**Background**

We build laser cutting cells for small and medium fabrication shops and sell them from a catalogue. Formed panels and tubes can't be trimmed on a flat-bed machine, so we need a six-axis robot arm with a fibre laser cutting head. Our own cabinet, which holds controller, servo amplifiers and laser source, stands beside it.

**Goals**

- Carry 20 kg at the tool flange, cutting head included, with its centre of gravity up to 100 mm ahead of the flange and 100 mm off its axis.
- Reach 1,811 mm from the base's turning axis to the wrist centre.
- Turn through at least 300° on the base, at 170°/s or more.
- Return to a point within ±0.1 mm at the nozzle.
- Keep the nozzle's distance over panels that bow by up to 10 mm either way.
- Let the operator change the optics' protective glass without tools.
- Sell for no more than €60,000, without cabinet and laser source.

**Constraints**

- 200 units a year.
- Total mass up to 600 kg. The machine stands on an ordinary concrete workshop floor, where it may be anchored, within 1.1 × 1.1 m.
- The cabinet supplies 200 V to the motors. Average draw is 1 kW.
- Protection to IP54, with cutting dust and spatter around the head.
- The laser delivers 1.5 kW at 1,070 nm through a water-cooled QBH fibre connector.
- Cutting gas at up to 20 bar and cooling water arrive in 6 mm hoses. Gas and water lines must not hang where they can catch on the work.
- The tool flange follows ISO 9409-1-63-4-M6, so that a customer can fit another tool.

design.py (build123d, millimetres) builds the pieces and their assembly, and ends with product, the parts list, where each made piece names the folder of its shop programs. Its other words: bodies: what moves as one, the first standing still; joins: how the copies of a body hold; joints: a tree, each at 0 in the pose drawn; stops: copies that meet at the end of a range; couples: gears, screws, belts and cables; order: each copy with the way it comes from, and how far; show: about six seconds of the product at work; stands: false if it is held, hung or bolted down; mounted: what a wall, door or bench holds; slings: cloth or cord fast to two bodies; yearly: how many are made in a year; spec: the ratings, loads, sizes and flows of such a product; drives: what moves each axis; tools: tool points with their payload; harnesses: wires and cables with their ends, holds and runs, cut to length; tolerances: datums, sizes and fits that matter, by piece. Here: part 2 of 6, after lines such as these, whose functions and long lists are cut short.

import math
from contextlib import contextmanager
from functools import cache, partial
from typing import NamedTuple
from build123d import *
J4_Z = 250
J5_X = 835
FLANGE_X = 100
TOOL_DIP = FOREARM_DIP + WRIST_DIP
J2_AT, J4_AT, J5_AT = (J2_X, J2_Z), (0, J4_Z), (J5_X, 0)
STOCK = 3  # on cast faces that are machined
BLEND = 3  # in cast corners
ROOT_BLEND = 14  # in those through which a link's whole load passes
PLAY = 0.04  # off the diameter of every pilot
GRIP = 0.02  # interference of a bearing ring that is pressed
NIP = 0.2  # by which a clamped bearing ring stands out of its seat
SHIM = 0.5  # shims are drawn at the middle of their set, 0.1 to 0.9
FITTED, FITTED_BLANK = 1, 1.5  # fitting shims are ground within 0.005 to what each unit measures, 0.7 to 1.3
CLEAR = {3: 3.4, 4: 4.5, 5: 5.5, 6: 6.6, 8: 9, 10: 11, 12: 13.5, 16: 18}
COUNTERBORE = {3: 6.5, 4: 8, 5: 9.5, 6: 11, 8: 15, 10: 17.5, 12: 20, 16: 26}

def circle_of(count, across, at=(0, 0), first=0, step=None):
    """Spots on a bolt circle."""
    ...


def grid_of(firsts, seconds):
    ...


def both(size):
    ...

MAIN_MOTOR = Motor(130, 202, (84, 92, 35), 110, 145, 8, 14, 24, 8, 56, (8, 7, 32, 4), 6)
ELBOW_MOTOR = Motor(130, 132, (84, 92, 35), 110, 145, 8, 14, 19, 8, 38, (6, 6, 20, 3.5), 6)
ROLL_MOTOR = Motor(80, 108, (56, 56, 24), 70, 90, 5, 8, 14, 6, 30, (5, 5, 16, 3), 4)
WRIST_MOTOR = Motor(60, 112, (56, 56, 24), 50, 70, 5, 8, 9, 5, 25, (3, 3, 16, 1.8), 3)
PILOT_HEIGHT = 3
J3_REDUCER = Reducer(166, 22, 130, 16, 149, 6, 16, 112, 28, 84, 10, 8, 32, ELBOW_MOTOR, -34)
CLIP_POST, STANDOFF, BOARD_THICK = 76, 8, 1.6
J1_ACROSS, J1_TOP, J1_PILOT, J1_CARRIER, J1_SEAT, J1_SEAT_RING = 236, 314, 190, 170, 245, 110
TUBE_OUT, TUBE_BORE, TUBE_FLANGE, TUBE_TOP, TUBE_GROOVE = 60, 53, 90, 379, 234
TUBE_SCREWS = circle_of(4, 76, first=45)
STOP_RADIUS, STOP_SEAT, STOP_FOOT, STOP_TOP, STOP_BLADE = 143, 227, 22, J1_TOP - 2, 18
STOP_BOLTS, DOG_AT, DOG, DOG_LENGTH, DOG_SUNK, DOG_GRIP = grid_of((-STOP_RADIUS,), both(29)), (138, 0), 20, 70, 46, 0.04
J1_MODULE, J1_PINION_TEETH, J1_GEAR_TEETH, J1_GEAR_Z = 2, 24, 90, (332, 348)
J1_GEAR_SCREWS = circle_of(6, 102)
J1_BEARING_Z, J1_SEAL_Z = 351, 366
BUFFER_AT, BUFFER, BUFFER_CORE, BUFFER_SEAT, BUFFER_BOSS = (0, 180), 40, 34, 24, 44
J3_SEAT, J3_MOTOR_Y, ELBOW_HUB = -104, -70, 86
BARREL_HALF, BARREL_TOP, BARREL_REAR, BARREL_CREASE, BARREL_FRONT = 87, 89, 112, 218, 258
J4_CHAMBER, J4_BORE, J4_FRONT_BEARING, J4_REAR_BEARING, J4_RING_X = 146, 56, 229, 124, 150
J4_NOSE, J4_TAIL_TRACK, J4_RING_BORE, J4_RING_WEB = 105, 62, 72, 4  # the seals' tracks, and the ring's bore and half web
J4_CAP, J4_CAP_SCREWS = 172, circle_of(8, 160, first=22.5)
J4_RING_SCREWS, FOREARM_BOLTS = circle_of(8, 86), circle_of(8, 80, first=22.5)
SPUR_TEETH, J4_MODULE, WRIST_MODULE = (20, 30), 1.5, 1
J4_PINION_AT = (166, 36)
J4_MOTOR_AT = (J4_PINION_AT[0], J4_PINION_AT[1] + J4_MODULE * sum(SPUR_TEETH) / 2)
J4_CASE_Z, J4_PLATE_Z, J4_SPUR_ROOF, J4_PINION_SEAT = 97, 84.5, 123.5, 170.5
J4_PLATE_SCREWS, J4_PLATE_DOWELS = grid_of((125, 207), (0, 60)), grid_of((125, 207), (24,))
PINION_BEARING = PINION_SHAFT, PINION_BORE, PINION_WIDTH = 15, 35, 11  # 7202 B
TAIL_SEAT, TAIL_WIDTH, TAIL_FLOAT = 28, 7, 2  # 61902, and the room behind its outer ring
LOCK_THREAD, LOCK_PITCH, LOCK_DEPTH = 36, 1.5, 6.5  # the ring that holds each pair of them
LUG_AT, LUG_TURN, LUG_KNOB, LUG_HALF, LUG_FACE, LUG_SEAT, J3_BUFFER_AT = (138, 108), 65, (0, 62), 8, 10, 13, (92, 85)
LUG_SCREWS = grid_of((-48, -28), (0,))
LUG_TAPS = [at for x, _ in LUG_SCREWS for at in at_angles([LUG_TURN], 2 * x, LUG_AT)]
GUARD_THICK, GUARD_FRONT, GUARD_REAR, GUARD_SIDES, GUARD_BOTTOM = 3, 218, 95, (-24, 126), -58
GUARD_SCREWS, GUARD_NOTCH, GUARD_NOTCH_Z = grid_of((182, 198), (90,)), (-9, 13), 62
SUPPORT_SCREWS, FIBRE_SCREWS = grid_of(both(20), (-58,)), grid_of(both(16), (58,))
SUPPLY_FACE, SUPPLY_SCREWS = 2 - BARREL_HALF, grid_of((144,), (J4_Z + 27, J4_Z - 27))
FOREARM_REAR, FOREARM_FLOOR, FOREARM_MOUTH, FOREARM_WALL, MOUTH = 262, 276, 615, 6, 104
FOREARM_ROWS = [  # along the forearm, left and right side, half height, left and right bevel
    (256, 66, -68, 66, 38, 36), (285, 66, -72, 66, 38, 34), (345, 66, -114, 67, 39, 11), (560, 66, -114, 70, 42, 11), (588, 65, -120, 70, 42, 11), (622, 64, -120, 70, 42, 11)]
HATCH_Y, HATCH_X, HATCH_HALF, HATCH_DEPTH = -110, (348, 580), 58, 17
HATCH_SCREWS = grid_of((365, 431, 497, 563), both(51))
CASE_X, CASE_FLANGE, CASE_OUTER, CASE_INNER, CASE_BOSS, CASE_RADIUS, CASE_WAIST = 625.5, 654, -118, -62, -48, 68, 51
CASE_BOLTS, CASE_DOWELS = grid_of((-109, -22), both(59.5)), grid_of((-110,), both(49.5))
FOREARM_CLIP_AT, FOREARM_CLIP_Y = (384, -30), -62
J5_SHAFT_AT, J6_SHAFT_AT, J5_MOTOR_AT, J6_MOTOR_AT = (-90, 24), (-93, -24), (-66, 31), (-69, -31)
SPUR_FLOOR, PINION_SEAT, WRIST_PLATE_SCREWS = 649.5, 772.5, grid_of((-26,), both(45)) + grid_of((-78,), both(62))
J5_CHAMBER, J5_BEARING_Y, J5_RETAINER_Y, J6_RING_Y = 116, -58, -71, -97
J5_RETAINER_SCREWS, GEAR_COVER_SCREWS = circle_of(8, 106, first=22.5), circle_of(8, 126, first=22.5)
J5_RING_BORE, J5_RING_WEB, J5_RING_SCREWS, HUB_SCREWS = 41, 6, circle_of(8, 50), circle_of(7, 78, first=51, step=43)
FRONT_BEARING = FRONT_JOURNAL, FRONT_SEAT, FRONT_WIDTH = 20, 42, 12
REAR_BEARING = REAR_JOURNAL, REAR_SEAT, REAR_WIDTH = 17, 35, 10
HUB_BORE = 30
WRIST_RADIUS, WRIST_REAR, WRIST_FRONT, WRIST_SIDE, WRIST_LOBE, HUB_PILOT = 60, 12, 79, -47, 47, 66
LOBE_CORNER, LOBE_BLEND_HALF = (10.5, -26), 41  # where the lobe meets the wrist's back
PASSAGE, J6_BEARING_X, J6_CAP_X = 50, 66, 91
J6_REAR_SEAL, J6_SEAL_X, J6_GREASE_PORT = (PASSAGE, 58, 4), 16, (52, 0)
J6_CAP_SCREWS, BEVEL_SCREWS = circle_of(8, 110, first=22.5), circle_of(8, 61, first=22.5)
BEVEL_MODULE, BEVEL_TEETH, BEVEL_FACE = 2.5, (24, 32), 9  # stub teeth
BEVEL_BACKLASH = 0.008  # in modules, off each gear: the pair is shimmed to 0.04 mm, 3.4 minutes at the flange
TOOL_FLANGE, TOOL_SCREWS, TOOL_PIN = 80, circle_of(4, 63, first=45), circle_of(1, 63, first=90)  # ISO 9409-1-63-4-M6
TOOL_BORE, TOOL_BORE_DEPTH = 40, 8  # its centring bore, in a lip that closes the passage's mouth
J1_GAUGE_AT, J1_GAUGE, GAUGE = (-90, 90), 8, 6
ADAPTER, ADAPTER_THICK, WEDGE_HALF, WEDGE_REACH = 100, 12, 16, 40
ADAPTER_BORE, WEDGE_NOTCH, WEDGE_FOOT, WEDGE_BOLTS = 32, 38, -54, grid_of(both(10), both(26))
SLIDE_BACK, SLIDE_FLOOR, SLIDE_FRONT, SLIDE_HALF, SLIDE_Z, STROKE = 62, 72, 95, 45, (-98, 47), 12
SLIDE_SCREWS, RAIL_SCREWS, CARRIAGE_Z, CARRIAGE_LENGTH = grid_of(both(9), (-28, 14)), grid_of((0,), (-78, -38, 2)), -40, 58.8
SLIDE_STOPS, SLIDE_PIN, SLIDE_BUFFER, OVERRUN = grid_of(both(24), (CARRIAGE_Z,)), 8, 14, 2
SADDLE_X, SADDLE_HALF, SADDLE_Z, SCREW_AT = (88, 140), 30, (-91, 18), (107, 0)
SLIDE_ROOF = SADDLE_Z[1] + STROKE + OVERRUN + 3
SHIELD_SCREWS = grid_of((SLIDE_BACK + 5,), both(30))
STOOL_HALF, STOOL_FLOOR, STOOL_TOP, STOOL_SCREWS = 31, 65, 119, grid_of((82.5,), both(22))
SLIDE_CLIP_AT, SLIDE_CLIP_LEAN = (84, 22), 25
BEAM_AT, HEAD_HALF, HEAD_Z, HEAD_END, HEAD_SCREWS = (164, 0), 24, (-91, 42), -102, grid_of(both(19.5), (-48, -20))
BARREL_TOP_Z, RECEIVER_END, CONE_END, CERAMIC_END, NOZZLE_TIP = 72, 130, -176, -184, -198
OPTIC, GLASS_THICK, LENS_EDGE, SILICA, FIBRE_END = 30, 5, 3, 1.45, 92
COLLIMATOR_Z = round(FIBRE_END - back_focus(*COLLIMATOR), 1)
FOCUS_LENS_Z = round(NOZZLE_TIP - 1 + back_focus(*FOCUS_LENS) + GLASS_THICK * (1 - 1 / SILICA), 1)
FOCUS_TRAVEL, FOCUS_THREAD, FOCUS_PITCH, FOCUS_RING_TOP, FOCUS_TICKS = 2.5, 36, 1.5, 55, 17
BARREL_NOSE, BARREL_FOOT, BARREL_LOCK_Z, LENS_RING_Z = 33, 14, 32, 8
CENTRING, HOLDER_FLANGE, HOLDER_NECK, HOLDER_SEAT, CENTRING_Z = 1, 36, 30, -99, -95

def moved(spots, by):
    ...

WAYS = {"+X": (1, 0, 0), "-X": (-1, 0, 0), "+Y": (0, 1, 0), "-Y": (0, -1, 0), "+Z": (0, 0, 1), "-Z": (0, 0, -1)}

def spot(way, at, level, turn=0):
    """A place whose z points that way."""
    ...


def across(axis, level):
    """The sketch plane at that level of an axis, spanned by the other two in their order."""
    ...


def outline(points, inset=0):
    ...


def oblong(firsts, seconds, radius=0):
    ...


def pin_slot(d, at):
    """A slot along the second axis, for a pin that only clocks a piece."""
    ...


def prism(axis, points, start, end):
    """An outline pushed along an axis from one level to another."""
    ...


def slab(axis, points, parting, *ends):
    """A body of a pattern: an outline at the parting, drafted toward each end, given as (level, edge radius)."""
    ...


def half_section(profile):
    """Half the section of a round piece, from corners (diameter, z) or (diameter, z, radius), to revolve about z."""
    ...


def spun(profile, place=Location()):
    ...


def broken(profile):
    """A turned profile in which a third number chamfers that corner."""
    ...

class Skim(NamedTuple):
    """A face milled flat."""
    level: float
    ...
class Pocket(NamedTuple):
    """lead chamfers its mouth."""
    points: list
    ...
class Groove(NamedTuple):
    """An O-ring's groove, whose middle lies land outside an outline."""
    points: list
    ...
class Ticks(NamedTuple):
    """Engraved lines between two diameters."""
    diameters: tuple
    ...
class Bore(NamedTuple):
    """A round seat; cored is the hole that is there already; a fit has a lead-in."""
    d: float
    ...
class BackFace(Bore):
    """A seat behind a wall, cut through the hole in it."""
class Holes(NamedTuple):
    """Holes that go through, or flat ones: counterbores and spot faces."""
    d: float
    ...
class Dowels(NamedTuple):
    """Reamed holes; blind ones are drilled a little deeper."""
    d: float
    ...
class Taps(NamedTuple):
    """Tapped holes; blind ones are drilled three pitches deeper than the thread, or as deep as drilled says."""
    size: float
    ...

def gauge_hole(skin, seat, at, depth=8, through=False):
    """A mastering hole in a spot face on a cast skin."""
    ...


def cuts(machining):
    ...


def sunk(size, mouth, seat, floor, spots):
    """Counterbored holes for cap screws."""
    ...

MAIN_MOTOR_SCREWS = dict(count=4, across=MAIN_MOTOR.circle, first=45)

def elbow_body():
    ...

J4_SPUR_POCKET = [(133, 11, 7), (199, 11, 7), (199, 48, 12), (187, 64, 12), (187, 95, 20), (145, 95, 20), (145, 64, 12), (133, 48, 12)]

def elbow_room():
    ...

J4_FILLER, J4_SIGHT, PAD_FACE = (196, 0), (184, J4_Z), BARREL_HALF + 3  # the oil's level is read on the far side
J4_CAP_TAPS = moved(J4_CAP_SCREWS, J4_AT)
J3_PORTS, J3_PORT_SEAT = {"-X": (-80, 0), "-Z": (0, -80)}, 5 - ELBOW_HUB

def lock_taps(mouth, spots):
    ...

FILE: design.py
def j3_port(way):
    return Holes(16, -ELBOW_HUB, J3_PORT_SEAT, [J3_PORTS[way]], flat=True), Taps(10, J3_PORT_SEAT, 10, [J3_PORTS[way]], fine=1, drilled=28)


J4_LOCK_TAP, WRIST_LOCK_TAPS = lock_taps(J4_SPUR_ROOF, [J4_PINION_AT]), lock_taps(SPUR_FLOOR, [J5_SHAFT_AT, J6_SHAFT_AT])
ELBOW_MACHINING = {
    "-Y": [Skim(J3_SEAT, (-90, 194), (-110, 175), STOCK), Bore(J3_REDUCER.pilot, J3_SEAT, J3_SEAT + 18, fit=True), Bore(ELBOW_MOTOR.pilot, J3_SEAT + 18, J3_MOTOR_Y + STOCK + 1),
           Taps(6, J3_SEAT, 14, circle_of(J3_REDUCER.case_count, J3_REDUCER.case_circle, first=11.25) + LUG_TAPS), Taps(16, J3_SEAT, 37, [J3_BUFFER_AT], through=True),
           Skim(SUPPLY_FACE, (BARREL_REAR - 6, BARREL_FRONT), (J4_Z - 44, J4_Z + 44), STOCK), Taps(6, SUPPLY_FACE, 10.5, SUPPLY_SCREWS, drilled=12.5),
           Taps(16, SUPPLY_FACE, 14, [J4_SIGHT], through=True, fine=1.5), Dowels(GAUGE, SUPPLY_FACE, 8, [(208, J4_Z)])],
    "+Y": [Bore(180, J3_MOTOR_Y + STOCK + 1, J3_MOTOR_Y, cored=106),
           Skim(PAD_FACE, (84, 212), (165, 283), STOCK),
           Taps(8, J3_MOTOR_Y, 16, circle_of(**MAIN_MOTOR_SCREWS)), Taps(6, PAD_FACE, 10, grid_of((138,), (210, 258)))],
    "-X": [Skim(BARREL_REAR, both(94), (J4_Z - 91, J4_Z + 91), 6), Bore(J4_CHAMBER, BARREL_REAR, 200, J4_AT, cored=106, fit=True),
           Taps(5, BARREL_REAR, 14.5, J4_CAP_TAPS), *j3_port("-X")],
    "+X": [Skim(BARREL_FRONT, both(82), (J4_Z - 88, J4_Z + 88), 6), Bore(125, BARREL_FRONT, J4_FRONT_BEARING, J4_AT, cored=106, fit=True),
           Bore(117, J4_FRONT_BEARING, 196, J4_AT, cored=106)],
    "-Z": [Pocket(oblong((102, 230), (-42, 132), 11), J4_CASE_Z - 8, J4_CASE_Z), Pocket(J4_SPUR_POCKET, J4_CASE_Z, J4_SPUR_ROOF),
           Bore(PINION_BORE, J4_SPUR_ROOF, J4_PINION_SEAT, J4_PINION_AT, fit=True), Holes(22, J4_PINION_SEAT, 200, [J4_PINION_AT], flat=True),
           Taps(5, J4_CASE_Z, 12, J4_PLATE_SCREWS), Dowels(5, J4_CASE_Z, 8, J4_PLATE_DOWELS), J4_LOCK_TAP, *j3_port("-Z"),
           *gauge_hole(-ELBOW_HUB, 4 - ELBOW_HUB, (0, -96))],
    "+Z": [Holes(20, J4_Z + BARREL_TOP + 5, J4_Z + BARREL_TOP + 1, [J4_FILLER], flat=True), Taps(10, J4_Z + BARREL_TOP + 1, 10, [J4_FILLER], fine=1, drilled=25)]}


def make_elbow_housing():
    with BuildPart() as elbow:
        add(elbow_body())
        add(elbow_room(), mode=Mode.SUBTRACT)
        add(cuts(ELBOW_MACHINING), mode=Mode.SUBTRACT)
    return elbow.part


@cache
def lug_body():
    """A knob on a slanted neck; the harness is clipped to its back."""
    side = [(-58, -STOCK), (10, -STOCK), (10, 34, 6), (21, 44, 12), (21, 80, 15), (-21, 80, 15), (-21, 50, 8), (-58, 20, 8)]
    with BuildPart() as body:
        add(slab("Y", side, 0, *((y, 4) for y in both(LUG_HALF))))
        add(spun([(0, -LUG_FACE - 4), (21, -LUG_FACE - 4, 4), (23, 0), (21, LUG_FACE + 2, 1), (0, LUG_FACE + 2)], spot("+Y", LUG_KNOB, 0)))
        fillet(body.edges(Select.NEW), 1.5)
    return body.part


LUG_MACHINING = {"+Y": [Skim(LUG_FACE, both(20), (44, 80), 2), Taps(5, LUG_FACE, 2 * LUG_FACE + 4, [LUG_KNOB], through=True)],
                 "-Z": [Skim(0, (-60, 12), both(14), 6)], "+Z": sunk(6, 52, LUG_SEAT, 0, LUG_SCREWS)}


def make_elbow_lug():
    with BuildPart() as lug:
        add(lug_body())
        add(cuts(LUG_MACHINING), mode=Mode.SUBTRACT)
    return lug.part


def forearm_section(x, left, right, half, left_bevel, right_bevel, inset=0):
    upper = [(left - 1.5, half - left_bevel, 20), (left - left_bevel, half, 20), (right + right_bevel, half, 9), (right + 1.5, half - right_bevel, 9)]
    return across("X", x) * outline([(left, 0), *upper, (right, 0), *((y, -z, r) for y, z, r in upper[::-1])], inset)


@cache
def forearm_body():
    with BuildPart() as body:
        loft([forearm_section(*row) for row in FOREARM_ROWS], ruled=True)
        rear, front = FOREARM_REAR - STOCK, FOREARM_MOUTH + STOCK
        add(prism("Y", [(rear, -75), (front, -75), (front + 2, 0), (front, 75), (rear, 75), (rear - 2, 0)], -130, 80), mode=Mode.INTERSECT)
    return body.part


MOTOR_BAY = oblong((-102, -33), both(63.5), 6)


@cache
def forearm_room():
    with BuildPart() as room:
        rows = [(FOREARM_FLOOR + 2, *FOREARM_ROWS[0][1:]), (350, 66, -108, 67, 39, 11), (594, 65, -108, 70, 42, 11)]
        loft([forearm_section(*row, FOREARM_WALL) for row in rows], ruled=True)
        add(prism("X", MOTOR_BAY, 468, FOREARM_MOUTH + 35))
        add(spun([(0, 225), (J4_BORE - 6, 225), (J4_BORE - 6, 400), (MOUTH, 400), (MOUTH, FOREARM_MOUTH + 35), (0, FOREARM_MOUTH + 35)], spot("+X", (0, 0), 0, 180)))
        add(prism("Y", oblong((HATCH_X[0] + 14, HATCH_X[1] - 14), both(43), 12), -150, -90))
        x, z = FOREARM_CLIP_AT  # post for the harness clip
        add(prism("Y", oblong((x - 10, x + 10), (-80, z + 10), 9), FOREARM_CLIP_Y - 1.5, FOREARM_CLIP_Y + 20), mode=Mode.SUBTRACT)
        add([spun([(0, 0), (18, 0), (18, -30, 6), (0, -30)], spot("+X", at, FOREARM_MOUTH)) for at in CASE_BOLTS[2:]], mode=Mode.SUBTRACT)  # bolt bosses
    return room.part


DOWEL_SLOT = Pocket(pin_slot(5, CASE_DOWELS[1]), FOREARM_MOUTH, FOREARM_MOUTH - 8)
FOREARM_MACHINING = {
    "+X": [Skim(FOREARM_MOUTH, (-124, 68), both(74), 6), Taps(8, FOREARM_MOUTH, 18, CASE_BOLTS), Dowels(5, FOREARM_MOUTH, 8, CASE_DOWELS[:1]), DOWEL_SLOT],
    "-X": [Skim(FOREARM_REAR, both(72), both(70), 6), Bore(J4_NOSE, FOREARM_REAR, FOREARM_REAR + 3, cored=46, fit=True), Bore(J4_BORE, FOREARM_REAR + 3, FOREARM_FLOOR + 4, cored=46),
           BackFace(96, FOREARM_FLOOR, FOREARM_FLOOR + 6, cored=J4_BORE), Holes(CLEAR[8], FOREARM_REAR + 3, FOREARM_FLOOR, FOREARM_BOLTS)],
    "-Y": [Pocket(oblong((325, HATCH_X[1] + 2), both(80), 11), -121, HATCH_Y), Taps(5, HATCH_Y, 11, HATCH_SCREWS, through=True),
           Holes(25, FOREARM_CLIP_Y - STOCK - 1, FOREARM_CLIP_Y, [FOREARM_CLIP_AT], flat=True), Taps(6, FOREARM_CLIP_Y, 12, [FOREARM_CLIP_AT]), *gauge_hole(-72, -68, (270, 0))]}


def make_forearm():
    with BuildPart() as forearm:
        add(forearm_body())
        add(forearm_room(), mode=Mode.SUBTRACT)
        add(cuts(FOREARM_MACHINING), mode=Mode.SUBTRACT)
    return forearm.part


HATCH_REBATE = Pocket(oblong((HATCH_X[0] + 4, HATCH_X[1] - 4), both(47), 16), HATCH_Y, HATCH_Y - 1.6)  # squeezes the gasket by a fifth
HATCH_HOLLOW = oblong((HATCH_X[0] + 9, HATCH_X[1] - 9), both(42), 12)


def hatch_body():
    return slab("Y", oblong(HATCH_X, both(HATCH_HALF), 16), HATCH_Y + 2, (HATCH_Y - HATCH_DEPTH, 12))


def hatch_room():
    return slab("Y", HATCH_HOLLOW, HATCH_Y + 2, (HATCH_Y - HATCH_DEPTH + 5, 7))


HATCH_MACHINING = {
    "+Y": [Skim(HATCH_Y, HATCH_X, both(HATCH_HALF + 7), 6), HATCH_REBATE],
    "-Y": [*(Pocket(oblong((x - 7, x + 7), (z - math.copysign(6, z), z + math.copysign(16, z)), 6), HATCH_Y - HATCH_DEPTH - 1, HATCH_Y - 7) for x, z in HATCH_SCREWS),
           Holes(CLEAR[5], HATCH_Y - 7, HATCH_Y, HATCH_SCREWS)]}


def make_forearm_cover():
    with BuildPart() as cover:
        add(hatch_body())
        add([hatch_room(), *cuts(HATCH_MACHINING)], mode=Mode.SUBTRACT)
    return cover.part


def case_flange():
    """It runs on past its face, as the print of the core that forms this face."""
    return slab("Y", oblong((CASE_X - 40, CASE_FLANGE + 5), both(71), 5), CASE_OUTER - STOCK, (-12, 0))


@cache
def gear_case_body():
    parting, end, r = CASE_OUTER - STOCK, J5_X + CASE_RADIUS + 1, CASE_RADIUS + 1
    side = [(640, -CASE_WAIST), (778, -CASE_WAIST, 30), (805, -r, 50), (end, -r, r), (end, r, r), (805, r, 50), (778, CASE_WAIST, 30), (640, CASE_WAIST)]
    with BuildPart() as body:
        add(slab("Y", oblong((640, 725), both(CASE_WAIST - 7), 8), parting, (-30, 0)))  # ramp into the forearm's mouth
        add(prism("Z", [(645, -29), (730, CASE_INNER - 4), (730, -20), (645, -20)], -60, 60), mode=Mode.SUBTRACT)
        add(slab("Y", side, parting, (CASE_INNER, 7)))
        add(case_flange().split(across("X", CASE_X - STOCK)))
        add(spun([(0, 600), (68, 600), (68, 700), (0, 700)], spot("+X", (0, 0), 0)), mode=Mode.SUBTRACT)
        add(prism("X", [(-10, -50), (-30, -20), (-30, 20), (-10, 50)], 600, 700), mode=Mode.SUBTRACT)
        add(spun([(0, STOCK), (115, STOCK), (117, -20), (0, -20)], spot("+Y", J5_AT, CASE_BOSS)))  # seal boss
        fillet(body.edges(Select.NEW), BLEND)
    return body.part


@cache
def gear_case_room():
    with BuildPart() as room:
        floor, mouth = STOCK - J5_RETAINER_Y, STOCK - CASE_OUTER
        add(spun([(0, 25), (74, 25), (76, floor, 3), (J5_CHAMBER - 7, floor, 4), (J5_CHAMBER - 5, mouth), (J5_CHAMBER - 8, 145), (0, 145)], spot("-Y", J5_AT, 0)))
        add([spun([(0, 630), (26, 630), (26, PINION_SEAT - 10), (17, PINION_SEAT - STOCK), (17, 800), (0, 800)], spot("+X", at, 0)) for at in (J5_SHAFT_AT, J6_SHAFT_AT)])
        add([prism("X", oblong((-111, -55), both(43), 9), CASE_X - 10, SPUR_FLOOR - STOCK), case_flange().split(across("X", CASE_X - STOCK), Keep.BOTTOM)])
    return room.part


def bolt_notches(mouth, floor):
    return [Pocket(oblong((CASE_FLANGE, CASE_FLANGE + 14), (way * (CASE_WAIST - 2.5), way * 80), 3.2), mouth, floor) for way in both(1)]


WRIST_SPUR_POCKET = [(-113.5, -46, 16), (-52, -46, 11), (-52, 46, 11), (-113.5, 46, 16)]
GEAR_CASE_MACHINING = {
    "-Y": [Skim(CASE_OUTER, (615, 908), both(78), 6), Bore(J5_CHAMBER, CASE_OUTER, J5_RETAINER_Y + NIP, J5_AT, cored=70, fit=True),
           Bore(90, J5_RETAINER_Y + NIP, J5_BEARING_Y, J5_AT, cored=70, fit=True), Bore(82, J5_BEARING_Y, CASE_BOSS - 6, J5_AT, cored=70), *bolt_notches(CASE_OUTER, -100),
           Taps(4, J5_RETAINER_Y + NIP, 8, moved(J5_RETAINER_SCREWS, J5_AT)), Taps(4, CASE_OUTER, 10, moved(GEAR_COVER_SCREWS, J5_AT))],
    "+Y": [Skim(CASE_BOSS, (J5_X - 60, J5_X + 60), both(60), STOCK), Bore(105, CASE_BOSS, CASE_BOSS - 7.5, J5_AT, cored=70, fit=True), *bolt_notches(-11, -31),
           *gauge_hole(CASE_INNER + 1, CASE_INNER - 1, (J5_X - 85, 0))],
    "-X": [Skim(CASE_X, (-122, -8), both(74), STOCK), Pocket(WRIST_SPUR_POCKET, CASE_X, SPUR_FLOOR),
           *(Bore(PINION_BORE, SPUR_FLOOR, PINION_SEAT, at, fit=True) for at in (J5_SHAFT_AT, J6_SHAFT_AT)), Holes(22, PINION_SEAT, 795, [J5_SHAFT_AT, J6_SHAFT_AT], flat=True),
           Holes(CLEAR[8], CASE_X, CASE_FLANGE, CASE_BOLTS), Taps(4, CASE_X, 10, WRIST_PLATE_SCREWS), WRIST_LOCK_TAPS, Dowels(5, CASE_X, 7, CASE_DOWELS)]}


def make_wrist_gear_case():
    with BuildPart() as case:
        add(gear_case_body())
        add(gear_case_room(), mode=Mode.SUBTRACT)
        add(cuts(GEAR_CASE_MACHINING), mode=Mode.SUBTRACT)
    return case.part


@cache
def wrist_body():
    with BuildPart() as body:
        d, front, side = 2 * WRIST_RADIUS, WRIST_FRONT + 2, WRIST_SIDE - 2
        add(spun([(0, 4), (84, 4), (103, 17, 14), (d, 44, 40), (d, front + 5), (0, front + 5)], spot("+X", (0, 0), 0)))
        add(prism("Y", [(WRIST_REAR, -65), (front, -65), (front + 2, 0), (front, 65), (WRIST_REAR, 65), (WRIST_REAR - 2, 0)], -70, 70), mode=Mode.INTERSECT)
        with BuildPart():  # lobe round the bevel pinion
            add(spun([(0, 22), (2 * WRIST_LOBE - 16, 22), (2 * WRIST_LOBE, 31, 6), (2 * WRIST_LOBE, 55), (0, 55)], spot("-Y", (0, 0), 0, 180)))
            add(prism("X", [(-27, -55), (side, -55), (side - 1.5, 0), (side, 55), (-27, 55), (-25.5, 0)], -60, 60), mode=Mode.INTERSECT)
        x, y = LOBE_CORNER  # the lobe sweeps round into the back, on both sides of the passage
        add(slab("Z", [(-6, -36), (-6, y), (x, y, ROOT_BLEND), (x, -6), (22, -6), (22, -36)], 0, *((z, 2) for z in both(LOBE_BLEND_HALF))))
    return body.part


@cache
def wrist_room():
    return spun([(0, -15), (46, -15), (46, 25, 3), (80, 25, 4), (80, 115), (0, 115)], spot("+X", (0, 0), 0))


J6_RING_SEAT = WRIST_FRONT - 1.2  # an O-ring lies round the bearing, under the cap
WRIST_MACHINING = {
    "+X": [Skim(WRIST_FRONT - NIP, both(62), both(62), 6), Bore(100, WRIST_FRONT - NIP, J6_BEARING_X, cored=76, fit=True), Bore(104.4, WRIST_FRONT - NIP, J6_RING_SEAT, cored=96),
           Bore(86, J6_BEARING_X, 21, cored=42), Bore(J6_REAR_SEAL[1], 21, J6_SEAL_X, cored=42, fit=True), Bore(PASSAGE + 1.5, J6_SEAL_X, -2, cored=42),
           Taps(4, WRIST_FRONT - NIP, 9.5, J6_CAP_SCREWS)],
    "-Y": [Bore(122, -WRIST_RADIUS - 1, WRIST_SIDE + SHIM), Bore(HUB_PILOT, WRIST_SIDE + SHIM, -30.5, fit=True), Taps(5, WRIST_SIDE + SHIM, 10.3, HUB_SCREWS)],
    "+Y": gauge_hole(WRIST_RADIUS + 1, WRIST_RADIUS - 1, (58, 0))}
WRIST_GREASE_PORTS = {way: [Taps(6, level, 17.5, [J6_GREASE_PORT], through=True)] for way, level in zip(("-Z", "+Z"), both(WRIST_RADIUS))}  # in and out


def make_wrist_housing():
    with BuildPart() as housing:
        add(wrist_body())
        add(wrist_room(), mode=Mode.SUBTRACT)
        add(cuts(WRIST_MACHINING) + cuts(WRIST_GREASE_PORTS), mode=Mode.SUBTRACT)
    return housing.part


# ================================================================ Turned pieces and gears
# A profile lists (diameter, z) or (diameter, z, chamfer). A pilot is PLAY under its bore.
def turned(profile, machining=None):
    with BuildPart() as piece:
        revolve(half_section(broken(profile)), Axis.Z)
        if machining:
            add(cuts(machining), mode=Mode.SUBTRACT)
    return piece.part


def sleeve(bore, outside, z0, z1, edge=0):
    return [(d, z, edge) if edge and d else (d, z) for d, z in ((bore, z0), (outside, z0), (outside, z1), (bore, z1))]


def ring_groove(d, z):
    """A groove in a spigot, for an O-ring of 2 mm cord."""
    return [(d - PLAY, z), (d - 3.1, z), (d - 3.1, z + 2.7), (d - PLAY, z + 2.7)]


CABLE_TUBE = [(TUBE_BORE, 225, 1.5), (TUBE_OUT - PLAY, 225, 0.5), *ring_groove(TUBE_OUT, TUBE_GROOVE), (TUBE_OUT - PLAY, J1_SEAT), (TUBE_FLANGE, J1_SEAT, 0.5),
              (TUBE_FLANGE, J1_SEAT + 5, 0.5), (TUBE_OUT, J1_SEAT + 5), (TUBE_OUT, TUBE_TOP - 4), (TUBE_OUT - 2.5, TUBE_TOP), (TUBE_BORE, TUBE_TOP, 1.2)]
CABLE_TUBE_HOLES = {"-Z": [Holes(CLEAR[5], J1_SEAT, J1_SEAT + 5, TUBE_SCREWS)]}
STOP_BUSH = [(CLEAR[16], 0, 0.5), (BUFFER_CORE, 0, 0.5), (BUFFER_CORE, BUFFER, 1), (COUNTERBORE[16], BUFFER, 0.5), (COUNTERBORE[16], BUFFER_SEAT), (CLEAR[16], BUFFER_SEAT)]
CLIP_POST_TUBE = sleeve(6.5, 20, 0, CLIP_POST, 0.5)
J4_CAP_REAR, J4_NUT_X, J4_RING_SEAT = BARREL_REAR - 12, J4_REAR_BEARING - 12, J4_RING_X + J4_RING_WEB + FITTED
# The J4 bearings stand back to back, with their load centres 150 apart: the outer rings bear inward on housing and cap,
# the front inner ring on the spindle's nose, and a lock nut on the rear one sets the preload
J4_SPINDLE = [(J4_BORE, J4_CAP_REAR + 1, 1.2), (J4_TAIL_TRACK, J4_CAP_REAR + 1, 1), (J4_TAIL_TRACK, J4_NUT_X), (65, J4_NUT_X, 1), (65, J4_REAR_BEARING - 3), (62.2, J4_REAR_BEARING - 3),
              (62.2, J4_REAR_BEARING + 1), (70, J4_REAR_BEARING + 1, 0.5), (70, J4_RING_X - 10), (J4_RING_BORE - PLAY, J4_RING_X - 10, 0.3), (J4_RING_BORE - PLAY, J4_RING_SEAT),
              (99, J4_RING_SEAT, 0.3), (99, J4_RING_SEAT + 8), (76, J4_RING_SEAT + 8), (76, J4_FRONT_BEARING - 1), (100 + GRIP, J4_FRONT_BEARING - 1), (100 + GRIP, J4_FRONT_BEARING + 13),
              (J4_NOSE - PLAY, J4_FRONT_BEARING + 13, 0.3), (J4_NOSE - PLAY, FOREARM_REAR + 3, 1), (J4_BORE, FOREARM_REAR + 3, 1)]
J4_SPINDLE_HOLES = {"+Z": [Taps(8, FOREARM_REAR + 3, 16, FOREARM_BOLTS)], "-Z": [Taps(6, J4_RING_SEAT, 8, J4_RING_SCREWS, through=True)]}
J4_REAR_CAP = [(90, J4_CAP_REAR, 1), (J4_CAP, J4_CAP_REAR, 1), (J4_CAP, BARREL_REAR, 0.3), (J4_CHAMBER - PLAY, BARREL_REAR), *ring_groove(J4_CHAMBER, BARREL_REAR + 4),
               (J4_CHAMBER - PLAY, BARREL_REAR + 16, 1), (106, BARREL_REAR + 16), (106, J4_REAR_BEARING + 14.5, 0.5), (83.5, J4_REAR_BEARING + 14.5, 0.5),
               (83.5, J4_REAR_BEARING + 10), (90, J4_REAR_BEARING + 10)]
J4_REAR_CAP_HOLES = {"-Z": [Holes(CLEAR[5], J4_CAP_REAR, BARREL_REAR, J4_CAP_SCREWS), Taps(6, J4_CAP_REAR, 12, SUPPORT_SCREWS + FIBRE_SCREWS)]}
# Each hypoid pinion runs in a matched pair of 40 degree bearings, back to back; its lock ring takes 55 N m, its end screw 8 N m
J4_PINION_SPAN, WRIST_PINION_SPAN = J4_PINION_SEAT - J4_SPUR_ROOF - SHIM - LOCK_DEPTH, PINION_SEAT - SPUR_FLOOR - SHIM - LOCK_DEPTH
J4_PAIR_GAP, WRIST_PAIR_AT = (PINION_WIDTH, J4_PINION_SPAN - PINION_WIDTH), WRIST_PINION_SPAN - 2 * PINION_WIDTH
J4_SPACER, WRIST_SPACER = (sleeve(15.5, 21, *ends, 0.3) for ends in (J4_PAIR_GAP, (TAIL_WIDTH, WRIST_PAIR_AT)))
J4_OUTER_SPACER = sleeve(29, PINION_BORE - 0.1, *J4_PAIR_GAP, 0.3)
# The long wrist pinions have their pair close behind the head. The spacer that clamps it grows with the aluminium case, and the tail bearing floats in it
WRIST_SPACER_BORE = 26
WRIST_OUTER_SPACER = [(TAIL_SEAT, 0, 0.3), (PINION_BORE - PLAY, 0, 0.3), (PINION_BORE - PLAY, WRIST_PAIR_AT, 0.3), (WRIST_SPACER_BORE, WRIST_PAIR_AT, 0.3),
                      (WRIST_SPACER_BORE, TAIL_WIDTH + TAIL_FLOAT), (TAIL_SEAT, TAIL_WIDTH + TAIL_FLOAT)]
PINION_LOCK_RING = sleeve(28, LOCK_THREAD, -LOCK_DEPTH - 2.5, 0, 0.8)
PINION_LOCK_SLOT = Pocket(oblong(both(2), both(22), 2), -LOCK_DEPTH - 2.5, -LOCK_DEPTH - 0.5)
HUB_NIP = 0.01  # the hub's end is ground to the J5 bearing's measured width less this, so that the J5 ring seats flat on it
HUB_START, HUB_FLANGE, HUB_HEADS, HUB_END = -WRIST_SIDE - 3, 54.8, 49.7, -J5_RETAINER_Y - HUB_NIP
HUB_TIP = -J6_RING_Y - FITTED
HUB_SHOULDERS = HUB_START + FRONT_WIDTH, HUB_TIP - REAR_WIDTH
# The pilot runs on as a rim behind the bevel pinion. Its O-ring keeps J6's grease in, also where the flange's bore leaves no room for a screw
HUB_RIM, HUB_RIM_BORE, HUB_GROOVE = 41, 59, 43

J5_HUB = [(FRONT_SEAT - GRIP, HUB_START, 0.3), (HUB_RIM_BORE, HUB_START), (HUB_RIM_BORE, HUB_RIM, 1), (HUB_PILOT - PLAY, HUB_RIM, 0.5), *ring_groove(HUB_PILOT, HUB_GROOVE),
          (HUB_PILOT - PLAY, -WRIST_SIDE), (90, -WRIST_SIDE, 0.3), (90, HUB_FLANGE, 0.6), (68, HUB_FLANGE),
          (68, -J5_BEARING_Y, 0.3), (60, -J5_BEARING_Y), (60, HUB_END, 0.5), (J5_RING_BORE - PLAY, HUB_END), (J5_RING_BORE - PLAY, HUB_TIP, 0.5), (REAR_SEAT - GRIP, HUB_TIP, 0.3),
          (REAR_SEAT - GRIP, HUB_SHOULDERS[1]), (HUB_BORE, HUB_SHOULDERS[1]), (HUB_BORE, HUB_SHOULDERS[0], 0.5), (FRONT_SEAT - GRIP, HUB_SHOULDERS[0])]
J5_HUB_HOLES = {"+Z": [*sunk(5, HUB_FLANGE, HUB_HEADS, -WRIST_SIDE, HUB_SCREWS), Taps(5, HUB_END, 10.5, J5_RING_SCREWS)]}
GEAR_COVER = [(0, -CASE_OUTER), (102, -CASE_OUTER), (102, -CASE_OUTER - 7, 0.5), (J5_CHAMBER - PLAY, -CASE_OUTER - 7, 0.8), *ring_groove(J5_CHAMBER, -CASE_OUTER - 4.7),
              (J5_CHAMBER - PLAY, -CASE_OUTER), (2 * CASE_RADIUS, -CASE_OUTER, 0.3), (2 * CASE_RADIUS, 4 - CASE_OUTER, 1), (116, 4 - CASE_OUTER), (106, 8 - CASE_OUTER), (0, 8 - CASE_OUTER)]
WRIST_FILLER, WRIST_SIGHT = (0, 36), (-30, 0)
GEAR_COVER_HOLES = {"+Z": [Holes(CLEAR[4], 4 - CASE_OUTER, -CASE_OUTER, GEAR_COVER_SCREWS), Taps(10, 8 - CASE_OUTER, 8, [WRIST_FILLER], True, 1), Taps(16, 8 - CASE_OUTER, 8, [WRIST_SIGHT], True, 1.5)]}
BEVEL_BACK, BEVEL_HEADS = J6_BEARING_X + 3, 84
TOOL_FLANGE_RING = [(PASSAGE, BEVEL_BACK + NIP, 0.3), (70, BEVEL_BACK + NIP, 0.5), (70, WRIST_FRONT), (TOOL_FLANGE - PLAY, WRIST_FRONT, 0.8),
                    (TOOL_FLANGE - PLAY, FLANGE_X, 0.8), (TOOL_BORE, FLANGE_X, 0.5),
                    (TOOL_BORE, FLANGE_X - TOOL_BORE_DEPTH, 1), (PASSAGE, FLANGE_X - TOOL_BORE_DEPTH)]
TOOL_FLANGE_HOLES = {"+Z": [*sunk(4, FLANGE_X, BEVEL_HEADS, BEVEL_BACK, BEVEL_SCREWS), Taps(6, FLANGE_X, 12, TOOL_SCREWS), Dowels(6, FLANGE_X, 8, TOOL_PIN)]}
J6_CAP = [(89, WRIST_FRONT, 0.3), (2 * WRIST_RADIUS, WRIST_FRONT, 0.3), (2 * WRIST_RADIUS, J6_CAP_X, 0.3), (95, J6_CAP_X, 0.5), (95, J6_CAP_X - 7.5), (89, J6_CAP_X - 7.5)]
J6_CAP_HOLES = {"+Z": sunk(4, J6_CAP_X, J6_CAP_X - 4, WRIST_FRONT, J6_CAP_SCREWS)}
TOOL_ADAPTER = [(ADAPTER_BORE, 0, 0.5), (TOOL_FLANGE, 0), (TOOL_FLANGE, -5, 0.5), (ADAPTER, -5, 0.5), (ADAPTER, ADAPTER_THICK, 3), (ADAPTER_BORE, ADAPTER_THICK, 0.5)]
TOOL_ADAPTER_HOLES = {"+Z": [*sunk(6, ADAPTER_THICK, 5.5, 0, TOOL_SCREWS), Pocket(pin_slot(6, *TOOL_PIN), ADAPTER_THICK, -0.5)], "-Z": sunk(6, 0, 6.5, ADAPTER_THICK, WEDGE_BOLTS)}
# The barrel slides in the head. The focus ring carries it, and a set screw in its keyseat locks it and ends its travel
BARREL_THREAD, RECEIVER_THREAD = (HEAD_Z[1] + FOCUS_TRAVEL + 0.5, FOCUS_RING_TOP), 27
COLLIMATOR_BARREL = [(RECEIVER_THREAD - 1, BARREL_FOOT), (BARREL_NOSE - PLAY, BARREL_FOOT, 0.5), *ring_groove(BARREL_NOSE, BARREL_FOOT + 3), (BARREL_NOSE - PLAY, BARREL_THREAD[0]),
                     (FOCUS_THREAD, BARREL_THREAD[0], 1), (FOCUS_THREAD, BARREL_THREAD[1], 1), (32, BARREL_THREAD[1]), (32, BARREL_TOP_Z, 0.3),
                     (RECEIVER_THREAD, BARREL_TOP_Z), (RECEIVER_THREAD, BARREL_TOP_Z - 12), (RECEIVER_THREAD - 1, BARREL_TOP_Z - 12)]
BARREL_KEYSEAT = Pocket(oblong(both(2), [BARREL_LOCK_Z + reach for reach in both(FOCUS_TRAVEL + 2)], 2), BARREL_NOSE / 2, BARREL_NOSE / 2 - 1.3)
FOCUS_RING = [(FOCUS_THREAD, HEAD_Z[1]), (44, HEAD_Z[1], 0.5), (44, FOCUS_RING_TOP, 0.5), (FOCUS_THREAD, FOCUS_RING_TOP)]
FOCUS_SCALE = {"+Z": [Ticks((39, 45), [45 + 360 * k / FOCUS_TICKS for k in range(FOCUS_TICKS)], FOCUS_RING_TOP)]}
NOZZLE_HOLDER = [(10, CONE_END), (14, CONE_END), (26, -116), (HOLDER_NECK, -111), (HOLDER_NECK, HOLDER_SEAT), (HOLDER_FLANGE, HOLDER_SEAT, 0.3), (HOLDER_FLANGE, HEAD_Z[0] - 0.05, 0.3),
                 (18, HEAD_Z[0] - 0.05), (18, -120), (14, -120), (14, -148), (9, -148), (9, CONE_END + 7), (10, CONE_END + 7)]
NOZZLE_LAND = NOZZLE_TIP + 2
NOZZLE = [(1.5, NOZZLE_TIP), (3, NOZZLE_TIP), (11, CERAMIC_END - 3), (11, CERAMIC_END), (6.6, CERAMIC_END), (6.6, CERAMIC_END + 1.5), (8, CERAMIC_END + 1.5),
          (8, CERAMIC_END + 5, 0.5), (4, CERAMIC_END + 5), (4, NOZZLE_TIP + 5), (2.5, NOZZLE_TIP + 5), (2.5, NOZZLE_LAND), (1.5, NOZZLE_LAND)]
LENS_SPACER = sleeve(27, OPTIC, FOCUS_LENS_Z + LENS_EDGE, COLLIMATOR_Z - LENS_EDGE)
LENS_THREAD = (LENS_RING_Z - 7, LENS_RING_Z - 1)
LENS_RING = [(26, COLLIMATOR_Z), (29.8, COLLIMATOR_Z, 0.3), (29.8, LENS_THREAD[0]), (32, LENS_THREAD[0], 0.6), (32, LENS_THREAD[1], 0.6), (26, LENS_THREAD[1])]
LENS_RING_SLOT = Pocket(oblong(both(1), both(19), 1), LENS_THREAD[1], LENS_THREAD[1] - 1.5)


def make_cable_tube():
    return turned(CABLE_TUBE, CABLE_TUBE_HOLES)


def make_stop_bush():
    return turned(STOP_BUSH)


def make_clip_post():
    return turned(CLIP_POST_TUBE)


def make_j4_spindle():
    return turned(J4_SPINDLE, J4_SPINDLE_HOLES)


def make_j4_rear_cap():
    return turned(J4_REAR_CAP, J4_REAR_CAP_HOLES)


def make_j4_spacer():
    return turned(J4_SPACER)


def make_wrist_spacer():
    return turned(WRIST_SPACER)


def make_j4_outer_spacer():
    return turned(J4_OUTER_SPACER)


def make_wrist_outer_spacer():
    return turned(WRIST_OUTER_SPACER)


def make_pinion_lock_ring():
    return turned(PINION_LOCK_RING, {"-Z": [PINION_LOCK_SLOT]})


def make_j5_hub():
    return turned(J5_HUB, J5_HUB_HOLES)


def make_gear_cover():
    return turned(GEAR_COVER, GEAR_COVER_HOLES)


def make_tool_flange():
    return turned(TOOL_FLANGE_RING, TOOL_FLANGE_HOLES)


def make_j6_cap():
    return turned(J6_CAP, J6_CAP_HOLES)


def make_tool_adapter():
    return turned(TOOL_ADAPTER, TOOL_ADAPTER_HOLES)


def make_collimator_barrel():
    return turned(COLLIMATOR_BARREL, {"+X": [BARREL_KEYSEAT]})


def make_focus_ring():
    return turned(FOCUS_RING, FOCUS_SCALE)


def make_nozzle_holder():
    return turned(NOZZLE_HOLDER)


def make_nozzle():
    return turned(NOZZLE)


def make_lens_spacer():
    return turned(LENS_SPACER)


def make_lens_ring():
    return turned(LENS_RING, {"+Z": [LENS_RING_SLOT]})


# ---------------------------------------------------------------- Spur gears
PRESSURE_ANGLE, BACKLASH = math.radians(20), 0.05  # backlash in modules


class Gear(NamedTuple):
    module: float
    teeth: int
    face: tuple
    blank: list
    keyway: tuple = ()  # width, and its floor from the axis


def pinion(module, teeth, motor, hub, width, keyway_floor):
    """A motor's pinion: it seats on the shaft's shoulder and ends just past its end."""
    tip, end = module * (teeth + 2), motor.reach + 0.5
    blank = [(motor.shaft, motor.shoulder, 0.3), (hub, motor.shoulder, 0.3), (hub, end - width), (tip, end - width), (tip, end), (motor.shaft, end, 0.3)]
    return Gear(module, teeth, (end - width, end), blank, (motor.key[0], keyway_floor))


def wheel(module, tail, width):
    """The gear on a hypoid pinion's tail; its nose bears on the bearing's inner ring."""
    tip, end = module * (SPUR_TEETH[1] + 2), -tail - 0.5
    return Gear(module, SPUR_TEETH[1], (end, end + width), [(12, end, 0.3), (tip, end), (tip, end + width), (22, end + width), (22, -0.5), (21, 0), (12, 0, 0.3)], (4, 7.8))


J4_TAIL, WRIST_TAIL = 25, 23.5
J1_PINION = pinion(J1_MODULE, J1_PINION_TEETH, MAIN_MOTOR, 40, 17, 15.3)
J4_MOTOR_PINION = pinion(J4_MODULE, SPUR_TEETH[0], ROLL_MOTOR, 24, 12, 9.3)
WRIST_MOTOR_PINION = pinion(WRIST_MODULE, SPUR_TEETH[0], WRIST_MOTOR, 16, 9, 5.9)
J4_SPUR_GEAR, WRIST_SPUR_GEAR = wheel(J4_MODULE, J4_TAIL, 10), wheel(WRIST_MODULE, WRIST_TAIL, 8)
J1_GEAR_TIP, J1_GEAR_HEADS = J1_MODULE * (J1_GEAR_TEETH + 2), J1_GEAR_Z[0] + 8
CENTRE_GEAR = Gear(J1_MODULE, J1_GEAR_TEETH, J1_GEAR_Z, [(72, J1_GEAR_Z[0], 0.5), (J1_GEAR_TIP, J1_GEAR_Z[0]), (J1_GEAR_TIP, J1_GEAR_Z[1]), (85, J1_GEAR_Z[1]), (85, J1_BEARING_Z),
                                                         (80 + GRIP, J1_BEARING_Z), (80 + GRIP, J1_BEARING_Z + 10, 0.5), (72, J1_BEARING_Z + 10, 0.5)])
CENTRE_GEAR_HOLES = {"+Z": sunk(6, J1_GEAR_Z[1], J1_GEAR_HEADS, J1_GEAR_Z[0], J1_GEAR_SCREWS)}


def half_tooth(module, teeth, radius, backlash=BACKLASH):
    """Half the angle that an involute tooth takes at a radius."""
    involute = lambda angle: math.tan(angle) - angle
    base = module * teeth / 2 * math.cos(PRESSURE_ANGLE)
    return (math.pi / 2 - backlash) / teeth + involute(PRESSURE_ANGLE) - involute(math.acos(min(base / radius, 1)))


def gear_outline(module, teeth):
    """Involute teeth, the first on +x, drawn a little past the blank's tip circle."""
    root, tip = module * (teeth / 2 - 1.25), module * (teeth / 2 + 1.1)
    foot = max(root, module * teeth / 2 * math.cos(PRESSURE_ANGLE))
    polar = lambda radius, angle: Vector(radius * math.cos(angle), radius * math.sin(angle))
    edges = []
    for k in range(teeth):
        middle = 2 * math.pi * k / teeth
        rising, falling = ([polar(r, middle + way * half_tooth(module, teeth, r)) for r in (root, foot, (foot + tip) / 2, tip)] for way in both(1))
        for flank in (rising, falling):
            edges += [Edge.make_three_point_arc(*flank[1:]), *([Edge.make_line(*flank[:2])] if foot > root else [])]
        edges += [Edge.make_line(rising[3], falling[3]), Edge.make_line(falling[0], rising[0].rotate(Axis.Z, 360 / teeth))]
    return Face(Wire(edges))


def spur_gear(gear, machining=None):
    with BuildPart() as piece:
        revolve(half_section(broken(gear.blank)), Axis.Z)
        extrude(Plane.XY.offset(gear.face[0]) * gear_outline(gear.module, gear.teeth), 100, both=True, mode=Mode.INTERSECT)
        if gear.keyway:
            add(prism("Z", oblong((0, gear.keyway[1]), both(gear.keyway[0] / 2)), -100, 100), mode=Mode.SUBTRACT)
        if machining:
            add(cuts(machining), mode=Mode.SUBTRACT)
    return piece.part


def make_centre_gear():
    return spur_gear(CENTRE_GEAR, CENTRE_GEAR_HOLES)


def make_j1_pinion():
    return spur_gear(J1_PINION)


def make_j4_motor_pinion():
    return spur_gear(J4_MOTOR_PINION)


def make_wrist_motor_pinion():
    return spur_gear(WRIST_MOTOR_PINION)


def make_j4_spur_gear():
    return spur_gear(J4_SPUR_GEAR)


def make_wrist_spur_gear():
    return spur_gear(WRIST_SPUR_GEAR)


# ---------------------------------------------------------------- J6 bevel pair, apex at the origin
CONE_DISTANCE = BEVEL_MODULE * math.hypot(*BEVEL_TEETH) / 2
TOE, ADDENDUM, DEDENDUM = 1 - BEVEL_FACE / CONE_DISTANCE, 0.8 * BEVEL_MODULE, 1.05 * BEVEL_MODULE


def on_cone(teeth, height, aside=0):
    """A point of the heel, at a height above the pitch cone."""
    cone = math.asin(BEVEL_MODULE * teeth / 2 / CONE_DISTANCE)
    return Vector(CONE_DISTANCE * math.sin(cone) + height * math.cos(cone), aside, CONE_DISTANCE * math.cos(cone) - height * math.sin(cone))


def bevel_rim(teeth):
    """The blank's corners round the teeth, from toe to heel."""
    return [(round(2 * p.X, 2), round(p.Z, 2)) for p in (on_cone(teeth, h) * s for s, h in ((TOE, -3.4), (TOE, ADDENDUM), (1, ADDENDUM), (1, -3.4)))]


def bevel_flank(teeth, way, share=1):
    """One flank of the gap on +x, from root to tip, at that share of the cone distance: that of the equivalent spur gear."""
    count = teeth * CONE_DISTANCE / on_cone(teeth, 0).Z
    pitch, points = BEVEL_MODULE * count / 2, []
    for height in (-DEDENDUM, 0, ADDENDUM + 0.4):
        angle = math.pi / count - half_tooth(BEVEL_MODULE, count, pitch + height, BEVEL_BACKLASH)
        points.append(on_cone(teeth, (pitch + height) * math.cos(angle) - pitch, way * (pitch + height) * math.sin(angle)) * share)
    return Edge.make_three_point_arc(*points)


def bevel_gaps(teeth):
    ends = [[bevel_flank(teeth, way, share) for way in both(1)] for share in (TOE - 0.04, 1.04)]
    gap = Solid.make_loft([Wire([left, Edge.make_line(left @ 1, right @ 1), right, Edge.make_line(left @ 0, right @ 0)]) for left, right in ends], ruled=True)
    return [Rot(0, 0, 360 * k / teeth) * gap for k in range(teeth)]


PINION_RIM, RING_RIM = map(bevel_rim, BEVEL_TEETH)
BEVEL_FLATS, BEVEL_END = 13, 12.8 - J6_RING_Y
BEVEL_SQUARE_ROOT = HUB_TIP - 0.5  # inside the rear bearing, so that the J6 ring bears on its shim alone
BEVEL_SQUARE = oblong(*[both((BEVEL_FLATS + GRIP) / 2)] * 2, 1)  # hardened, ground, and pressed into the J6 ring
BEVEL_PINION = [(0, PINION_RIM[0][1]), *PINION_RIM, (PINION_RIM[3][0], HUB_START - 1), (FRONT_JOURNAL + 6, HUB_START - 1), (FRONT_JOURNAL + 6, HUB_START), (FRONT_JOURNAL, HUB_START),
                (FRONT_JOURNAL, HUB_SHOULDERS[1] - FITTED, 0.3), (REAR_JOURNAL, HUB_SHOULDERS[1] - FITTED), (REAR_JOURNAL, BEVEL_END, 1), (0, BEVEL_END)]
BEVEL_END_TAP = Taps(5, BEVEL_END, 10, [(0, 0)])
SLEEVE_BORE, SLEEVE_OUT, SLEEVE_ENDS = 48, 54, (12, 35)
PASSAGE_SLEEVE = [(SLEEVE_BORE, SLEEVE_ENDS[0], 0.3), (PASSAGE, SLEEVE_ENDS[0], 0.5), (PASSAGE, 23), (SLEEVE_OUT + 0.06, 23, 0.5), (SLEEVE_OUT + 0.06, SLEEVE_ENDS[1], 0.5),
                  (SLEEVE_BORE, SLEEVE_ENDS[1], 1.5)]  # the rear seal runs on its tail
BEVEL_RING = [(PASSAGE, SLEEVE_ENDS[1]), (SLEEVE_OUT, SLEEVE_ENDS[1]), (SLEEVE_OUT, RING_RIM[0][1], 0.5), *RING_RIM, (RING_RIM[3][0], J6_BEARING_X, 0.3), (70, J6_BEARING_X), (70, BEVEL_BACK, 0.5), (PASSAGE, BEVEL_BACK, 0.3)]
BEVEL_RING_HOLES = {"+Z": [Taps(4, BEVEL_BACK, 11.2, BEVEL_SCREWS)]}


def make_passage_sleeve():
    return turned(PASSAGE_SLEEVE)


def make_bevel_pinion():
    with BuildPart() as gear:
        revolve(half_section(broken(BEVEL_PINION)), Axis.Z)
        with BuildSketch(Plane.XY.offset(BEVEL_END)):
            Circle(BEVEL_FLATS)
            add(outline(BEVEL_SQUARE), mode=Mode.SUBTRACT)
        extrude(amount=BEVEL_SQUARE_ROOT - BEVEL_END, mode=Mode.SUBTRACT)
        add(bevel_gaps(BEVEL_TEETH[0]) + BEVEL_END_TAP.solids("+Z"), mode=Mode.SUBTRACT)
    return gear.part


def make_bevel_ring_gear():
    with BuildPart() as gear:
        revolve(half_section(broken(BEVEL_RING)), Axis.Z)
        add(bevel_gaps(BEVEL_TEETH[1]) + cuts(BEVEL_RING_HOLES), mode=Mode.SUBTRACT)
    return gear.part


# ================================================================ Pieces milled from blocks
class Block(NamedTuple):
    """An outline pushed along an axis, and the machining that follows."""
    axis: str
    points: list
    ends: tuple
    machining: dict


def milled(block):
    with BuildPart() as piece:
        extrude(across(block.axis, block.ends[0]) * outline(block.points), block.ends[1] - block.ends[0], dir=WAYS["+" + block.axis])
        add(cuts(block.machining), mode=Mode.SUBTRACT)
    return piece.part


def motor_seat(motor, at, face, far, hole):
    """A motor's pilot bore and the hole for its shaft, in a wall from face to far, and its four threads, blind against the oil."""
    floor = face + math.copysign(PILOT_HEIGHT + 1, far - face)
    return [Bore(motor.pilot, face, floor, at, fit=True), Bore(hole, floor, far + math.copysign(0.5, far - face), at),
            Taps(motor.screw, face, 7.3, circle_of(4, motor.circle, at, 45), drilled=8.6)]


def square(at, half, radius):
    return oblong((at[0] - half, at[0] + half), (at[1] - half, at[1] + half), radius)


# In a runaway the turret's dog bends this blade over at 24 kN, which takes up 770 J; the post is then replaced
STOP_HALF = [(43, STOP_SEAT, 1), (43, STOP_SEAT + STOP_FOOT, 1), (STOP_BLADE / 2, STOP_SEAT + STOP_FOOT, 8.5), (STOP_BLADE / 2, STOP_TOP, 1)]
STOP_POST = Block("X", STOP_HALF + [(-y, z, r) for y, z, r in STOP_HALF[::-1]], (-STOP_RADIUS - 13, 13 - STOP_RADIUS), {
    "+Z": sunk(12, STOP_SEAT + STOP_FOOT, STOP_SEAT + STOP_FOOT - 12, STOP_SEAT, STOP_BOLTS)})
GUARD_INSIDE = GUARD_SIDES[0] + GUARD_THICK, GUARD_SIDES[1] - GUARD_THICK
J4_GROOVE = Groove([(133, 11, 7), (199, 11, 7), (199, 52, 20), (186, 95, 18), (146, 95, 18), (133, 52, 20)], 2.6, 2.5, J4_CASE_Z, J4_CASE_Z - 1.5)  # seals the oil bath's floor
J4_MOTOR_PLATE = Block("Z", [(118, GUARD_INSIDE[0], 4), (214, GUARD_INSIDE[0], 4), (214, GUARD_INSIDE[1], 4), (170, GUARD_INSIDE[1], 10), (118, 112, 10)], (J4_PLATE_Z, J4_CASE_Z), {
    "-Z": [*motor_seat(ROLL_MOTOR, J4_MOTOR_AT, J4_PLATE_Z, J4_CASE_Z, 36), *sunk(5, J4_PLATE_Z, J4_PLATE_Z + 6, J4_CASE_Z, J4_PLATE_SCREWS),
           Dowels(5, J4_PLATE_Z, J4_CASE_Z - J4_PLATE_Z, J4_PLATE_DOWELS, True)],
    "+Z": [J4_GROOVE], "-Y": [Taps(4, GUARD_INSIDE[0], 10, GUARD_SCREWS)], "+Y": [Taps(4, GUARD_INSIDE[1], 10, GUARD_SCREWS)]})
WRIST_GROOVE = Groove(WRIST_SPUR_POCKET, 2.2, 2, CASE_X, CASE_X - 1.15)
WRIST_MOTOR_PLATE = Block("X", [(CASE_OUTER, -70, 6), (-13, -68, 4), (-13, -48, 4), (-33, -22, 12), (-33, 22, 12), (-13, 48, 4), (-13, 68, 4), (CASE_OUTER, 70, 6)], (FOREARM_MOUTH, CASE_X), {
    "-X": [*(cut for pair in zip(*(motor_seat(WRIST_MOTOR, at, FOREARM_MOUTH, CASE_X, 26) for at in (J5_MOTOR_AT, J6_MOTOR_AT))) for cut in pair),
           Holes(CLEAR[8], FOREARM_MOUTH, CASE_X, CASE_BOLTS), *sunk(4, FOREARM_MOUTH, FOREARM_MOUTH + 4.5, CASE_X, WRIST_PLATE_SCREWS),
           Dowels(5, FOREARM_MOUTH, CASE_X - FOREARM_MOUTH, CASE_DOWELS, True)],
    "+X": [WRIST_GROOVE, Holes(12, CASE_X, CASE_X - 2.5, [J5_SHAFT_AT, J6_SHAFT_AT], flat=True)]})
ON_ADAPTER = Rot(0, TOOL_DIP, 0) * spot("+X", (0, 0), ADAPTER_THICK)


def on_adapter(points):
    """Corners that are given along the adapter's face and out of it, in the head's frame."""
    return [(p.X, p.Z, radius) for along, out, radius in points for p in [(ON_ADAPTER * Pos(0, along, out)).position]]


WEDGE_BACK = on_adapter([(WEDGE_REACH, 0, 1), (-WEDGE_REACH, 0, 1)])
HEAD_WEDGE = Block("Y", [(SLIDE_BACK, WEDGE_FOOT, 1), (SLIDE_BACK, WEDGE_BACK[0][1], 1), *WEDGE_BACK], both(WEDGE_HALF), {
    "+Y": [Pocket(on_adapter(oblong(both(ADAPTER_BORE / 2), (-ADAPTER_BORE / 2, WEDGE_NOTCH), ADAPTER_BORE / 2 - 1)), WEDGE_HALF, -WEDGE_HALF - 0.5)],
    "+X": [Taps(5, SLIDE_BACK, 13, SLIDE_SCREWS)]})
WEDGE_TAPS = Taps(6, 0, 12, WEDGE_BOLTS)
SLIDE_BASE = Block("X", oblong(both(SLIDE_HALF), SLIDE_Z, 2), (SLIDE_BACK, SLIDE_FRONT), {
    "+X": [Pocket(oblong(both(SLIDE_HALF - 8), (SLIDE_Z[0] - 12, SLIDE_ROOF), 6.5), SLIDE_FRONT, SLIDE_FLOOR), *sunk(5, SLIDE_FLOOR, SLIDE_FLOOR - 5.5, SLIDE_BACK, SLIDE_SCREWS),
           Taps(3, SLIDE_FLOOR, 10, RAIL_SCREWS, through=True), Dowels(SLIDE_PIN, SLIDE_FLOOR, SLIDE_FLOOR - SLIDE_BACK, SLIDE_STOPS, through=True)],
    "+Z": [Holes(CLEAR[5], SLIDE_Z[1], SLIDE_ROOF, STOOL_SCREWS)], "-Z": [Taps(4, SLIDE_Z[0], 10, SHIELD_SCREWS)], "-Y": [Taps(6, -SLIDE_HALF, 8, [SLIDE_CLIP_AT], through=True)]})
SADDLE_NOTCHES = [Pocket(oblong((y - math.copysign(SLIDE_BUFFER / 2 + 0.5, y), 1.7 * y), [z + reach for reach in both(STROKE + OVERRUN + SLIDE_BUFFER / 2)], SLIDE_BUFFER / 2), SADDLE_X[0], SLIDE_FRONT + 1)
                  for y, z in SLIDE_STOPS]
